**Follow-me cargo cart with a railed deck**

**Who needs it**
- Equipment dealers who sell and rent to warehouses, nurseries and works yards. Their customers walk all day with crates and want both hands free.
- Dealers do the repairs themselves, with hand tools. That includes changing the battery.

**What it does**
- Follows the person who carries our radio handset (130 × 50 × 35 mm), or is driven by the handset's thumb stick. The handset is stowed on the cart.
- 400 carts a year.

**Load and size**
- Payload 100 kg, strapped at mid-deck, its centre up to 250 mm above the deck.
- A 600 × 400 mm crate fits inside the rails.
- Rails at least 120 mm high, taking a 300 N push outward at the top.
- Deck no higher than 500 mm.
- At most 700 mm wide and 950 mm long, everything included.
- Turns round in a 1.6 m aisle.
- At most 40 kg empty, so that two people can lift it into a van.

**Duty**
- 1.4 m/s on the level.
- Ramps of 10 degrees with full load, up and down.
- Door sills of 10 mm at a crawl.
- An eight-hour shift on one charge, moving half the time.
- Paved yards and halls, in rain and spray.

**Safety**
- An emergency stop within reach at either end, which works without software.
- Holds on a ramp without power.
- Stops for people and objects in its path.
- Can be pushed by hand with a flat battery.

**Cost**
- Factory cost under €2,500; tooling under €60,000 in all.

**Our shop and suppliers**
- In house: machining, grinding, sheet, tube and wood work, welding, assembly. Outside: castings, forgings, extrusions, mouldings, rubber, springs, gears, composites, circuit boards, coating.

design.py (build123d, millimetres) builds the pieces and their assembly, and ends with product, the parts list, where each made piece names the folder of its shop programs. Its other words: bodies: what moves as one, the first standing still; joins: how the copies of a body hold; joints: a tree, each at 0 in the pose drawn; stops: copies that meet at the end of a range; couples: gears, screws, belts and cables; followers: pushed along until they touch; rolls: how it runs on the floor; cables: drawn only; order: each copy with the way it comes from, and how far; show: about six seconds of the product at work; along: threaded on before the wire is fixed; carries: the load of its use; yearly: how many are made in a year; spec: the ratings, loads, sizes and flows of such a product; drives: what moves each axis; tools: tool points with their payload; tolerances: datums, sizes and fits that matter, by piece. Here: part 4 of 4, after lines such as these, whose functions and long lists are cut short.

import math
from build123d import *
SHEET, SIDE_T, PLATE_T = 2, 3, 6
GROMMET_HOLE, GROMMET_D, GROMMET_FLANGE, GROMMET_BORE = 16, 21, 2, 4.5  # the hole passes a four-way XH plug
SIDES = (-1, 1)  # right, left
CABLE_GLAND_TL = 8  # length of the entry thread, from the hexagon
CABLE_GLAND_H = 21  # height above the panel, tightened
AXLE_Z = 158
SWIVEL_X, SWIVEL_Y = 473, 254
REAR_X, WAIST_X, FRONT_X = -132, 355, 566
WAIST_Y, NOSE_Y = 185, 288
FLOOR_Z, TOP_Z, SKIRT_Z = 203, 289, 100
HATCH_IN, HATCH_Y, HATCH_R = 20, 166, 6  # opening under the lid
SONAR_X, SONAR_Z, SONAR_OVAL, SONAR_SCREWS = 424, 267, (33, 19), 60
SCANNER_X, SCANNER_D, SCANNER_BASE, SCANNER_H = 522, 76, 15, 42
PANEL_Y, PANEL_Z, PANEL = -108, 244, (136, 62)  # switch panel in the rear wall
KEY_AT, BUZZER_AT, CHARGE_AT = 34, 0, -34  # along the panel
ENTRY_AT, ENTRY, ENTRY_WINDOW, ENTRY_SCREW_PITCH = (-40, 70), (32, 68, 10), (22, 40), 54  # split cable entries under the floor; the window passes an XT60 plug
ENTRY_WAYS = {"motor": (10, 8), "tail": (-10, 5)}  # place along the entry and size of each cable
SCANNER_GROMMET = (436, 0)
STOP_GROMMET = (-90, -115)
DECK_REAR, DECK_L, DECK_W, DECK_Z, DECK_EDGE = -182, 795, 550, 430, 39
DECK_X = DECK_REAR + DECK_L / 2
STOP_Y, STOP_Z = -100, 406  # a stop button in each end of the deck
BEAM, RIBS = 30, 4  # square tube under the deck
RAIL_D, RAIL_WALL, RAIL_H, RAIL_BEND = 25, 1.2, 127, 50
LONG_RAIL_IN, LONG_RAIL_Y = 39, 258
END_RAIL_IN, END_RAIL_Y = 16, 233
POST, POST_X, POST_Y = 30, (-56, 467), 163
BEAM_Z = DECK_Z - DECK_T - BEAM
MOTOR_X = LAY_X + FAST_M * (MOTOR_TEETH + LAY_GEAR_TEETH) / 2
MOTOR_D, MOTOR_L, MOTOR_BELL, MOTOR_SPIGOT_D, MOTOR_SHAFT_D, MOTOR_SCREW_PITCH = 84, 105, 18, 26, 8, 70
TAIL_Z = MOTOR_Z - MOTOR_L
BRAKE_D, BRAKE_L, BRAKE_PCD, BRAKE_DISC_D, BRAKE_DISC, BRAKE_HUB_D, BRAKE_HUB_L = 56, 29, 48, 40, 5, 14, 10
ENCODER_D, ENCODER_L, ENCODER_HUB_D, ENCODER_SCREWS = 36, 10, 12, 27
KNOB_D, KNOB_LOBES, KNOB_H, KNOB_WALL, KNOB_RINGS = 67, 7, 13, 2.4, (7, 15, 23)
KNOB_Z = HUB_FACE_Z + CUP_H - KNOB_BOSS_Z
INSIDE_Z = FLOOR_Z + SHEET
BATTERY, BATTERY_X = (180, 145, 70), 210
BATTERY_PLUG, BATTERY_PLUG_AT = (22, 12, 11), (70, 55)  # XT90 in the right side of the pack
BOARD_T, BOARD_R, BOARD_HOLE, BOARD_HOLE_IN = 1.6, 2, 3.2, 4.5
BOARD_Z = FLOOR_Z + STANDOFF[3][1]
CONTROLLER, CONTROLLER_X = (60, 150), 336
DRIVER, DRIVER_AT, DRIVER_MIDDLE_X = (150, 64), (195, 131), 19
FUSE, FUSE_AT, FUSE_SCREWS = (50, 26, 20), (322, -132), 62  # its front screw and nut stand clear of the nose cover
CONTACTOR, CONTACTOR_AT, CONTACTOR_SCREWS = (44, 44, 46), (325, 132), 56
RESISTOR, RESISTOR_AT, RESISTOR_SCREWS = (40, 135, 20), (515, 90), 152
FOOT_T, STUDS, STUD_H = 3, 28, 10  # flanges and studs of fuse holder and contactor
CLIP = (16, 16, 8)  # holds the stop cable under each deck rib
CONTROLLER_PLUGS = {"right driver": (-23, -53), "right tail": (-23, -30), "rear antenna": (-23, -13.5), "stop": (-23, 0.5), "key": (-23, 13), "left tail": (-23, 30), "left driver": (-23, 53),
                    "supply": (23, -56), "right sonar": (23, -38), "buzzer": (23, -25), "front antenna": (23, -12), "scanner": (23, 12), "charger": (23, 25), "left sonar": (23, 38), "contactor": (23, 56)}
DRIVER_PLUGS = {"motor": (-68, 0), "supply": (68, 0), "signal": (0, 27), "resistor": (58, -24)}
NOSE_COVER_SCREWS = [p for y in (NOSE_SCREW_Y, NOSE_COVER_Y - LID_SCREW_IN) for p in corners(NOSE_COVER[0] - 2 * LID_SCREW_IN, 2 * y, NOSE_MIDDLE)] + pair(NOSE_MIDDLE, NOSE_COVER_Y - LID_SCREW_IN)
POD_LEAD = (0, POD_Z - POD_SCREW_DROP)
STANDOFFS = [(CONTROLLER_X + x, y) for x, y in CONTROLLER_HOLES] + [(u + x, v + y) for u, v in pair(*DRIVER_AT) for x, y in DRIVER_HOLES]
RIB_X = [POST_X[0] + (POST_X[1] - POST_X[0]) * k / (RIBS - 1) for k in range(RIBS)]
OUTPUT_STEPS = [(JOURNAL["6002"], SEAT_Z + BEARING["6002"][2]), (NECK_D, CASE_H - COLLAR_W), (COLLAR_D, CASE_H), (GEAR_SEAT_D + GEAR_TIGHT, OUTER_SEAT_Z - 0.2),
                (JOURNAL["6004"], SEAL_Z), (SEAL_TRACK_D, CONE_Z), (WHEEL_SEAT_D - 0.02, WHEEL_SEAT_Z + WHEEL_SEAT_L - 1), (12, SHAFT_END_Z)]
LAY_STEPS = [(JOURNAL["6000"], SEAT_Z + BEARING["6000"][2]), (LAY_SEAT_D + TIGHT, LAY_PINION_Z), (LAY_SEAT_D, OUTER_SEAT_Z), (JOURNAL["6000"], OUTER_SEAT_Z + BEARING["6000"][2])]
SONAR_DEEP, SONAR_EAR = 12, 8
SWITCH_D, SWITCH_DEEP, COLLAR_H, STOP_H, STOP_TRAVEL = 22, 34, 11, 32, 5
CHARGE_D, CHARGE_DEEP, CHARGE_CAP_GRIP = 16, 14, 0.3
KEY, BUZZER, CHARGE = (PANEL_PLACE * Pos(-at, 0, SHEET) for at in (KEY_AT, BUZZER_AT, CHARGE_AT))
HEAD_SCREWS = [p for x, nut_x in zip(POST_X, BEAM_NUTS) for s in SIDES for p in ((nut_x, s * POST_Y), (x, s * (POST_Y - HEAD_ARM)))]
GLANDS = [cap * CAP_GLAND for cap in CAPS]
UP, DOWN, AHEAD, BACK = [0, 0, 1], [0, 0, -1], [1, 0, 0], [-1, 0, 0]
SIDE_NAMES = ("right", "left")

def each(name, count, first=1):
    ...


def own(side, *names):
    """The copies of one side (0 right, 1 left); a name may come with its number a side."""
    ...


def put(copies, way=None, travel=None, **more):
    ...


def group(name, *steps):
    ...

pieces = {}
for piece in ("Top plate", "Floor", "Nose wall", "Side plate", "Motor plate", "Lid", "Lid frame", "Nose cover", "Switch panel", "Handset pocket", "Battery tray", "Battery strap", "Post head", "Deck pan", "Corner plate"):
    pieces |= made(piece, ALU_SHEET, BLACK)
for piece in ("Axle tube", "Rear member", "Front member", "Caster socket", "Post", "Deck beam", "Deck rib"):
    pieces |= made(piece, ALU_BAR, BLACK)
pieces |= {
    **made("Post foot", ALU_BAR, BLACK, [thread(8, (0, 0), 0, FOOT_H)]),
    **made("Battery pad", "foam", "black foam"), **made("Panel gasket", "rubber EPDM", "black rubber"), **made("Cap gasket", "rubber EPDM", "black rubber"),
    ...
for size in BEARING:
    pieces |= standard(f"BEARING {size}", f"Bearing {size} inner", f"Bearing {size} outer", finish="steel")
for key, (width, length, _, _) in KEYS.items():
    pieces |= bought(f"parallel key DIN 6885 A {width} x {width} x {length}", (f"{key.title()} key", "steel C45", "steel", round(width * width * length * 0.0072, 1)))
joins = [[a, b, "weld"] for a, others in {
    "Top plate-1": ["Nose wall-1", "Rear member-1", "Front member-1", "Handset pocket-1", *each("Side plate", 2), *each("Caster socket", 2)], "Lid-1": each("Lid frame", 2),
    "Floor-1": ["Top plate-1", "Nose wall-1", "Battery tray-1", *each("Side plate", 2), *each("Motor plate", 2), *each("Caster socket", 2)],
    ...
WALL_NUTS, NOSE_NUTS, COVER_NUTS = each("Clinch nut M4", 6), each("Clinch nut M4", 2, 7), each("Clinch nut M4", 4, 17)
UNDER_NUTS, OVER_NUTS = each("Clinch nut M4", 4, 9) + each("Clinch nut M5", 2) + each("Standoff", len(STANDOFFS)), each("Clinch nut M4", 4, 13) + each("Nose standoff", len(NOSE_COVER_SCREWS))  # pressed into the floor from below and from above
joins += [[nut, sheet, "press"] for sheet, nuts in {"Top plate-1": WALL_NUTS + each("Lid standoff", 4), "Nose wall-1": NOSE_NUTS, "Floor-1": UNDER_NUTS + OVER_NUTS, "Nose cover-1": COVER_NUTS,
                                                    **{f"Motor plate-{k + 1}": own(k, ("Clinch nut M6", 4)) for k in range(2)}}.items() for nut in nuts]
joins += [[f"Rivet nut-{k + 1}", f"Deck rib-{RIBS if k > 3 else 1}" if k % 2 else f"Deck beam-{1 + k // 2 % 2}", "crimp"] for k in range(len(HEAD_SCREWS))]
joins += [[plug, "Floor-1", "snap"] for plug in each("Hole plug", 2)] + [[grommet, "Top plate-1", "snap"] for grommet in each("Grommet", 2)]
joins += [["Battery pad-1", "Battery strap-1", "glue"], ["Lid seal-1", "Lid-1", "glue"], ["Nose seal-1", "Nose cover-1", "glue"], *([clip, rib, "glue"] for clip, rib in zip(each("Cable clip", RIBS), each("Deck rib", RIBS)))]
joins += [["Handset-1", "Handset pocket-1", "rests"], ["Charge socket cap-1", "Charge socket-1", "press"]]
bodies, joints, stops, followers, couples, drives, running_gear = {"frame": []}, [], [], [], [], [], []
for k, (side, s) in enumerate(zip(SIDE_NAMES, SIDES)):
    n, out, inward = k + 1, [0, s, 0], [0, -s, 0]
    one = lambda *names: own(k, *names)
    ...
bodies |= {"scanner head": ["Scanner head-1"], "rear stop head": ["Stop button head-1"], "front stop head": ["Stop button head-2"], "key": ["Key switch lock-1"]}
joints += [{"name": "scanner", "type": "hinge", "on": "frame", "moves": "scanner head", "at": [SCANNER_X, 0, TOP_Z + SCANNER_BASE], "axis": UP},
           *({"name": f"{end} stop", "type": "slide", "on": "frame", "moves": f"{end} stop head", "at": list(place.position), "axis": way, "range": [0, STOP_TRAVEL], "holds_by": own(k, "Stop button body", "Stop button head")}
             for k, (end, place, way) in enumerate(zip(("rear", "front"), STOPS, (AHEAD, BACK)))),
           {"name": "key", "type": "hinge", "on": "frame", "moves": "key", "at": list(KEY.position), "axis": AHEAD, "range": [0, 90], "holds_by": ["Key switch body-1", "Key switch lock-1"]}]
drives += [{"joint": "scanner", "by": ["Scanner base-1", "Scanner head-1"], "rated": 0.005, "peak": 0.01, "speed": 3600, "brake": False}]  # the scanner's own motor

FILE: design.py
order = [
    put("Top plate-1"), put(each("Lid standoff", 4), DOWN, 10), put(WALL_NUTS, AHEAD, 10), put("Handset pocket-1", BACK, 20), put("Rear member-1", DOWN, 100),
    group("caster beam", put("Front member-1"), put(each("Caster socket", 2), UP, 100)), put("@caster beam", DOWN, 100),
    put("Side plate-1", [0, -1, 0], 120), put("Side plate-2", [0, 1, 0], 120),
    group("nose", put("Nose wall-1"), put(NOSE_NUTS, BACK, 10)), put("@nose", DOWN, 100),
    group("floor", put("Floor-1"), put(UNDER_NUTS, DOWN, 15), put(OVER_NUTS, UP, 15), put("Battery tray-1", UP, 30)), put("@floor", DOWN, 140),
    *(group(f"motor plate {k + 1}", put(f"Motor plate-{k + 1}"), put(own(k, ("Clinch nut M6", 4)), [0, -s, 0], 10)) for k, s in enumerate(SIDES)),
    put("@motor plate 1", DOWN, 120), put("@motor plate 2", DOWN, 120), put("Axle tube-1", DOWN, 50),
    *running_gear,
    put(each("Cable entry", 2), DOWN, 120), put(each("Entry screw", 4), DOWN, 120), put(each("Grommet", 2), UP, 15),
    *(put(f"Ultrasonic sensor-{k + 1}", path=[[0, -3 * s, 0], [-10, -10 * s, 0], [0, -125 * s, 0], [0, 0, -100]]) for k, s in enumerate(SIDES)),
    put(each("Sensor screw", 2), [0, -1, 0], 15), put(each("Sensor screw", 2, 3), [0, 1, 0], 15),
    put("Radio antenna-1", BACK, 20), put(each("Antenna screw", 2), BACK, 40), put("Radio antenna-2", AHEAD, 20), put(each("Antenna screw", 2, 3), AHEAD, 40),
    put(["Scanner base-1", "Scanner head-1"], UP, 20), put(each("Scanner screw", 4), DOWN, 100),
    group("panel", put("Switch panel-1"), put(["Key switch body-1", "Key switch lock-1", "Buzzer-1", "Charge socket-1"], BACK, 45),
          put(["Key switch nut-1", "Buzzer nut-1", "Charge socket nut-1"], AHEAD, 45), put("Charge socket cap-1", BACK, 15)),
    put("Panel gasket-1", BACK, 20), put("@panel", BACK, 50), put(each("Panel screw", 4), BACK, 50),
    put(["Controller board-1", *each("Driver board", 2), "Fuse holder-1", "Contactor-1"], UP, 100), put(each("Board screw", len(STANDOFFS)) + each("Flange screw", 4), UP, 100),
    put("Battery-1", UP, 100), group("strap", put("Battery strap-1"), put("Battery pad-1", DOWN, 90)), put("@strap", UP, 100), put(each("Strap screw", 2), UP, 100),
    group("lid", put("Lid-1"), put(each("Lid frame", 2), DOWN, 20), put("Lid seal-1", DOWN, 20)), put("@lid", UP, 20), put(each("Lid screw", 4), UP, 15),
]
RAILS = {"Long rail-1": (1, 3), "Long rail-2": (2, 4), "End rail-1": (5, 6), "End rail-2": (7, 8)}
order += [group(rail.lower(), put(rail), put([f"Rail plug-{k}" for k in plugs], DOWN, 25)) for rail, plugs in RAILS.items()]
order += [group(f"post {k}", put(f"Post-{k}"), put(f"Post foot-{k}", DOWN, 20), put(f"Post head-{k}", UP, 20)) for k in range(1, 5)]
order += [
    group("deck", put("Deck pan-1"), put(each("Deck beam", 2), DOWN, 50), put(each("Deck rib", RIBS), DOWN, 50), put(each("Corner plate", 4), DOWN, 50), put(each("Rivet nut", len(HEAD_SCREWS)), DOWN, 30),
          *(put(f"@{rail.lower()}", UP, 160) for rail in RAILS), put(each("Washer", 8), DOWN, 40), put(each("Rail screw", 8), DOWN, 60),
          *(put(f"@post {k}", DOWN, 30) for k in range(1, 5)), put(each("Washer", len(HEAD_SCREWS), 13), DOWN, 110), put(each("Head screw", len(HEAD_SCREWS)), DOWN, 110),
          *(step for k, s in enumerate(SIDES) for step in (put(own(k, "Stop button body", "Stop button head"), [s, 0, 0], 45), put(own(k, "Stop button nut"), [-s, 0, 0], 45))), put(each("Cable clip", RIBS), DOWN, 20)),
    put("@deck", UP, 60), put(each("Washer", 4, 9), DOWN, 200), put(each("Foot screw", 4), DOWN, 220), put(each("Hole plug", 2), DOWN, 120),
    group("nose cover", put("Nose cover-1"), put(COVER_NUTS, DOWN, 10), put(each("Braking resistor", 2), UP, 20), put(each("Flange screw", 4, 5), UP, 30), put("Nose seal-1", UP, 30)),
    put("@nose cover", DOWN, 220), put(each("Nose cover screw", len(NOSE_COVER_SCREWS)), DOWN, 20), put("Handset-1", UP, 60),
]

LEFT, RIGHT = [0, 1, 0], [0, -1, 0]
BOARD_TOP = BOARD_Z + BOARD_T
BATTERY_REAR, BATTERY_FRONT, BATTERY_SIDE = BATTERY_X - BATTERY[0] / 2, BATTERY_X + BATTERY[0] / 2, BATTERY[1] / 2
LEAD_Z, OVER_Z, LANE_Y, LANE_Z = 262, 282, 81, 230  # where leads leave the battery, cross over it and run beside it
POLE = 3.6  # from the middle of an XT60 plug to each pole


def cable(d, colour, *points):
    return {"d": d, "finish": f"{colour} plastic", "through": [["frame", [round(v, 2) for v in at], way] for at, way in points]}


def plug(name):
    x, y = CONTROLLER_PLUGS[name]
    return (CONTROLLER_X + x, y, BOARD_TOP), UP


def driver_plug(s, name, pole=0):
    x, y = DRIVER_PLUGS[name]
    return DRIVER_AT[0] + x, s * DRIVER_AT[1] + y + pole * POLE, BOARD_TOP


def stud(at, size, end):
    return at[0] + end * STUDS / 2, at[1], INSIDE_Z + size[2] + STUD_H - 3


def lane(name, s, tier):
    """From a plug on the controller round the battery's side, to near its rear end."""
    (x, y, _), z = plug(name)[0], LANE_Z + 6 * tier
    turn = [((x, y + s * 16, z), [0, s, 0])] if abs(s * LANE_Y - y) > 45 else []
    return [plug(name), *turn, ((BATTERY_FRONT - 12, s * LANE_Y, z), BACK), ((BATTERY_REAR + 10, s * LANE_Y, z), BACK)]


# Supply rails
#   24 V battery, 20 Ah, 60 A peak: from its XT90 plug, which is pulled for service, through the 40 A fuse to the contactor; through the 5 A fuse to the controller's XT30 plug.
#   24 V drive rail, 2 x 13 A rated, 2 x 25 A peak: from the contactor to both driver boards, on 4 mm2. Each board has a 25 A fuse and trips its bridge at 28 A without software.
#   24 V control rail, 2 A: from the controller's own 3 A fuse through the key switch.
#   24 V safe rail, 1 A: from the control rail through the first contacts of both stop buttons; it feeds the contactor's coil and both brake coils.
#   24 V gate rail, 0.6 A: through their second contacts and a switch on the controller. It feeds the gate drivers, so a stop kills the bridges even behind a welded contactor,
#     and it charges each board's capacitors through 100 ohm. The contactor closes when the drive rail has risen; a rail that does not fall after it opens blocks the next start.
#   5 V, 1.5 A: the controller's converter, for scanner, antennas, ultrasonic sensors and encoders. 3.3 V, 0.1 A: its regulator, for the processor and the tilt sensor.
# Loads and inputs
#   Plugs on the controller differ in series or pin count wherever their pins differ, so no lead fits a socket that it would harm.
#   Each motor: the full bridge of its driver board, 2 x 2.5 mm2 through the cable entry of its side. Each driver: a nine-core signal cable from the controller.
#   Each braking resistor (9.6 A): the chopper of its driver board, which holds the drive rail under 33 V when the pack is full or cut off.
#   Each brake (0.38 A): a low-side switch on the controller, at the "tail" plug of its side. Each encoder: two timer inputs at the same plug; one six-core cable through the same entry.
#   Contactor coil (0.13 A) and buzzer (0.02 A): a low-side switch each. Scanner, antennas and ultrasonic sensors: serial inputs, a four-core cable each.
#   Key switch: a two-core cable. Stop buttons: in series on a four-core cable. Each antenna gives the handset's range and bearing; its stop key, or a lost link, halts the cart.
#   Charging socket: two pins to the pack's charging lead. The charger's plug grounds the third, which holds contactor and gate rail off without software.
# Limits that the controller keeps with 100 kg aboard, strapped down at the middle of the deck
#   Starts are ramped at 0.5 m/s2. Forward torque is held to 33 N m a wheel, and less as the tilt sensor sees the nose rise; the full 44 N m is for braking.
#   It climbs 10 degrees. Nose downhill it slows to 0.5 m/s and refuses more than 6 degrees, since the load leaves the braked tyres; steeper ramps are taken backward.
FUSE_IN, FUSE_OUT, CONTACTOR_IN, CONTACTOR_OUT = stud(FUSE_AT, FUSE, -1), stud(FUSE_AT, FUSE, 1), stud(CONTACTOR_AT, CONTACTOR, 1), stud(CONTACTOR_AT, CONTACTOR, -1)
MINUS_LEAD, PLUS_LEAD = ((BATTERY_X + BATTERY_PLUG_AT[0] + s * BATTERY_PLUG[0] / 4, -BATTERY_SIDE - BATTERY_PLUG[1], LEAD_Z) for s in SIDES)
PANEL_FACE_X, STOP_LANE_Z = KEY.position.X, BEAM_Z - CLIP[2] / 2
REAR_STOP, FRONT_STOP = ((DECK_X + s * (DECK_L / 2 - SWITCH_DEEP), STOP_Y, STOP_Z) for s in SIDES)
cables = [
    cable(4.5, "red", (PLUS_LEAD, RIGHT), (FUSE_IN, [1, -1, -1])),
    cable(4.5, "red", (FUSE_OUT, [0, 2, 1]), ((FUSE_OUT[0], -LANE_Y + 15, LEAD_Z + 3), LEFT), (CONTACTOR_IN, LEFT)),
    cable(4.5, "red", (CONTACTOR_OUT, BACK), (driver_plug(1, "supply", 1), DOWN)),
    cable(4.5, "red", (CONTACTOR_OUT, RIGHT), ((CONTACTOR_OUT[0], -BATTERY_SIDE, LEAD_Z + 8), RIGHT), ((driver_plug(-1, "supply")[0] + 12, -DRIVER_AT[1] + 12, LEAD_Z), [-1, -1, -1]), (driver_plug(-1, "supply", 1), DOWN)),
    cable(4.5, "black", (MINUS_LEAD, RIGHT), (driver_plug(-1, "supply", -1), DOWN)),
    cable(4.5, "black", (MINUS_LEAD, RIGHT), ((MINUS_LEAD[0] - 16, MINUS_LEAD[1] - 18, (LEAD_Z + OVER_Z) / 2), BACK), ((MINUS_LEAD[0] - 30, -BATTERY_SIDE, OVER_Z), LEFT), ((MINUS_LEAD[0] - 16, BATTERY_SIDE, OVER_Z), LEFT),
          (driver_plug(1, "supply", -1), DOWN)),
    cable(3.5, "red", ((FUSE_AT[0], FUSE_AT[1] + FUSE[1] / 2, INSIDE_Z + FUSE[2] - 3), [0, 2, 1]), ((CONTROLLER_X + 10, -LANE_Y, LANE_Z + 14), [1, 2, 0]), (plug("supply")[0], DOWN)),
    cable(3.5, "black", (MINUS_LEAD, RIGHT), ((BATTERY_FRONT, MINUS_LEAD[1] - 22, LEAD_Z + 8), AHEAD), ((CONTROLLER_X + 15, -LANE_Y + 8, LEAD_Z - 10), [1, 1, -1]), (plug("supply")[0], DOWN)),
    cable(3, "black", plug("contactor"), ((CONTROLLER_X + 15, LANE_Y - 5, LANE_Z + 8), [-1, 2, 0]), ((CONTACTOR_AT[0] + 12, CONTACTOR_AT[1] - CONTACTOR[1] / 2, LANE_Z), LEFT)),
    cable(GROMMET_BORE, "black", plug("scanner"), ((400, 6, LANE_Z + 12), AHEAD), ((*SCANNER_GROMMET, TOP_Z - 12), UP), ((*SCANNER_GROMMET, TOP_Z), UP),
          ((SCANNER_GROMMET[0] + 16, 0, TOP_Z + 15), AHEAD), ((SCANNER_X - SCANNER_D / 2, 0, TOP_Z + 9), AHEAD)),
    cable(3.5, "black", plug("front antenna"), ((390, -10, LANE_Z + 4), AHEAD), ((SWIVEL_X + 22, 0, LANE_Z + 10), AHEAD), ((FRONT_X - 10, 0, POD_LEAD[1]), AHEAD), ((FRONT_X, 0, POD_LEAD[1]), AHEAD)),
    cable(3.5, "black", *lane("rear antenna", 1, 2), ((POST_X[0] - 10, 0, LANE_Z + 2), BACK), ((REAR_X + 8, 0, POD_LEAD[1]), BACK), ((REAR_X, 0, POD_LEAD[1]), BACK)),
    *(cable(d, "black", *lane(name, s, tier), ((POST_X[0] - 10, PANEL_Y + at, LANE_Z + 12), BACK), ((PANEL_FACE_X + deep, PANEL_Y + at, PANEL_Z - 2), BACK))
      for name, d, s, tier, at, deep in (("key", 4, 1, 3, KEY_AT, SWITCH_DEEP), ("buzzer", 3, -1, 3, BUZZER_AT, SWITCH_DEEP), ("charger", 3, 1, 4, CHARGE_AT, CHARGE_DEEP))),
    cable(5, "black", ((BATTERY_REAR, 12 - BATTERY_SIDE, LEAD_Z - 10), BACK), ((POST_X[0] + 25, PANEL_Y + CHARGE_AT, LANE_Z + 4), BACK), ((PANEL_FACE_X + CHARGE_DEEP, PANEL_Y + CHARGE_AT, PANEL_Z + 2), BACK)),
    cable(GROMMET_BORE, "black", *lane("stop", -1, 2), ((POST_X[0] - 10, STOP_GROMMET[1] - 9, LANE_Z + 6), BACK), ((STOP_GROMMET[0], STOP_GROMMET[1] - 3, TOP_Z - 24), UP), ((*STOP_GROMMET, TOP_Z - 6), UP),
          ((*STOP_GROMMET, STOP_Z - 40), UP), (REAR_STOP, BACK)),
    cable(GROMMET_BORE, "black", (REAR_STOP, AHEAD), *(((x, STOP_Y, STOP_LANE_Z), AHEAD) for x in (RIB_X[0] - BEAM, RIB_X[-1] + BEAM)), (FRONT_STOP, AHEAD)),
]
for k, (side, s) in enumerate(zip(SIDE_NAMES, SIDES)):
    (lead_y, lead_d), (tail_y, tail_d) = ((s * (ENTRY_AT[1] + at), d) for at, d in ENTRY_WAYS.values())
    through = lambda y: [((ENTRY_AT[0], y, z), DOWN) for z in (INSIDE_Z + 2, FLOOR_Z - ENTRY[2])]
    gland_mouth, gland_foot = (tuple((GLANDS[k] * Pos(0, 0, z)).position) for z in (CABLE_GLAND_H, -CABLE_GLAND_TL))
    cables += [
        cable(lead_d, "black", (driver_plug(s, "motor"), UP), ((BATTERY_REAR - 25, s * (DRIVER_AT[1] - 4), LANE_Z + 16), BACK), ((ENTRY_AT[0] + 32, lead_y + 6 * s, LANE_Z + 6), BACK), *through(lead_y),
              ((ENTRY_AT[0] + 34, lead_y + 8 * s, AXLE_Z - 4), AHEAD), ((MOTOR_X - MOTOR_D / 2 + 1, lead_y + 20 * s, AXLE_Z), AHEAD)),
        cable(5, "grey", *lane(f"{side} driver", s, 0)[:-1], ((BATTERY_X + 40, s * (LANE_Y + 4), LANE_Z + 10), [-2, s, 0]), (driver_plug(s, "signal"), DOWN)),
        cable(4, "white", (driver_plug(s, "resistor"), UP), ((BATTERY_FRONT, s * HATCH_Y, LANE_Z + 14), AHEAD), ((WAIST_X + 20, s * HATCH_Y, LANE_Z + 8), AHEAD), ((RESISTOR_AT[0] - RESISTOR[0] / 2, s * RESISTOR_AT[1], INSIDE_Z + 8), AHEAD)),
        cable(3.5, "black", plug(f"{side} sonar"), ((390, s * 100, LANE_Z + 22), [1, 3 * s, 0]), ((SONAR_X, s * (NOSE_Y - SHEET - SONAR_DEEP), SONAR_Z), [0, s, 0])),
        cable(tail_d, "grey", *lane(f"{side} tail", s, 1), ((ENTRY_AT[0] + 24, tail_y, LANE_Z), BACK), *through(tail_y), ((ENTRY_AT[0] + 30, tail_y - 16 * s, AXLE_Z + 2), [2, -s, 0]),
              (gland_mouth, AHEAD), (gland_foot, AHEAD), ((MOTOR_X - ENCODER_D / 2, gland_foot[1] + s, AXLE_Z), AHEAD)),
        cable(2, "red", (gland_foot, AHEAD), ((MOTOR_X - BRAKE_PCD / 2 + 3, s * (WAIST_Y + TAIL_Z - BRAKE_L), AXLE_Z + 10), [0, s, 0])),
    ]

# The ground seats of bearings and gears are drawn at the middle of their bands
PRESS_SEATS = {"Output shaft": [OUTPUT_STEPS[k] for k in (0, 3, 4)], "Layshaft": [LAY_STEPS[k] for k in (0, 1, 3)]}
tolerances = {name: {"features": [{"at": [0, 0, end - 1], "d": d, "size": "js5", "ra": 0.4} for d, end in seats]} for name, seats in PRESS_SEATS.items()}

product = {
    "name": "Follow-me cargo cart with railed deck",
    "yearly": 400,
    "pieces": pieces,
    "bodies": bodies,
    "joins": joins,
    "joints": joints,
    "stops": stops,
    "followers": followers,
    "couples": couples,
    "drives": drives,
    "tools": [{"on": "Deck pan-1", "at": [DECK_X, 0, DECK_Z], "payload_kg": 100}],
    "rolls": {"along": AHEAD, "wheels": [[f"{side} {joint}", f"{tyre}-{k + 1}"] for k, side in enumerate(SIDE_NAMES) for joint, tyre in (("drive", "Drive tyre"), ("caster axle", "Caster tyre"))]},
    "cables": cables,
    "order": order,
    "tolerances": tolerances,
    "carries": [{"on": ["Deck pan-1"], "newtons": 1000}],
    "show": [{"move": {"roll": 700, "scanner": 1080}, "seconds": 2.5}, {"move": {"right swivel": 180, "left swivel": -180, "scanner": 1800}, "seconds": 1.2}, {"move": {"roll": 0, "scanner": 2880}, "seconds": 2.3}],
    "spec": {"size": [DECK_L + 2 * STOP_H, 2 * (WAIST_Y + KNOB_Z + KNOB_H), DECK_Z + RAIL_H + RAIL_D / 2], "grams": 39100, "volts": 24, "watts": 500, "run_hours": 8,
             "loads": [{"joint": "right drive", "newton_metres": 44}, {"on": "Long rail-1", "newtons": 300, "way": LEFT, "at": [DECK_X, -LONG_RAIL_Y, DECK_Z + RAIL_H]},
                       {"on": "End rail-2", "newtons": 300, "way": AHEAD, "at": [DECK_REAR + DECK_L - END_RAIL_IN, 0, DECK_Z + RAIL_H]}]},
}
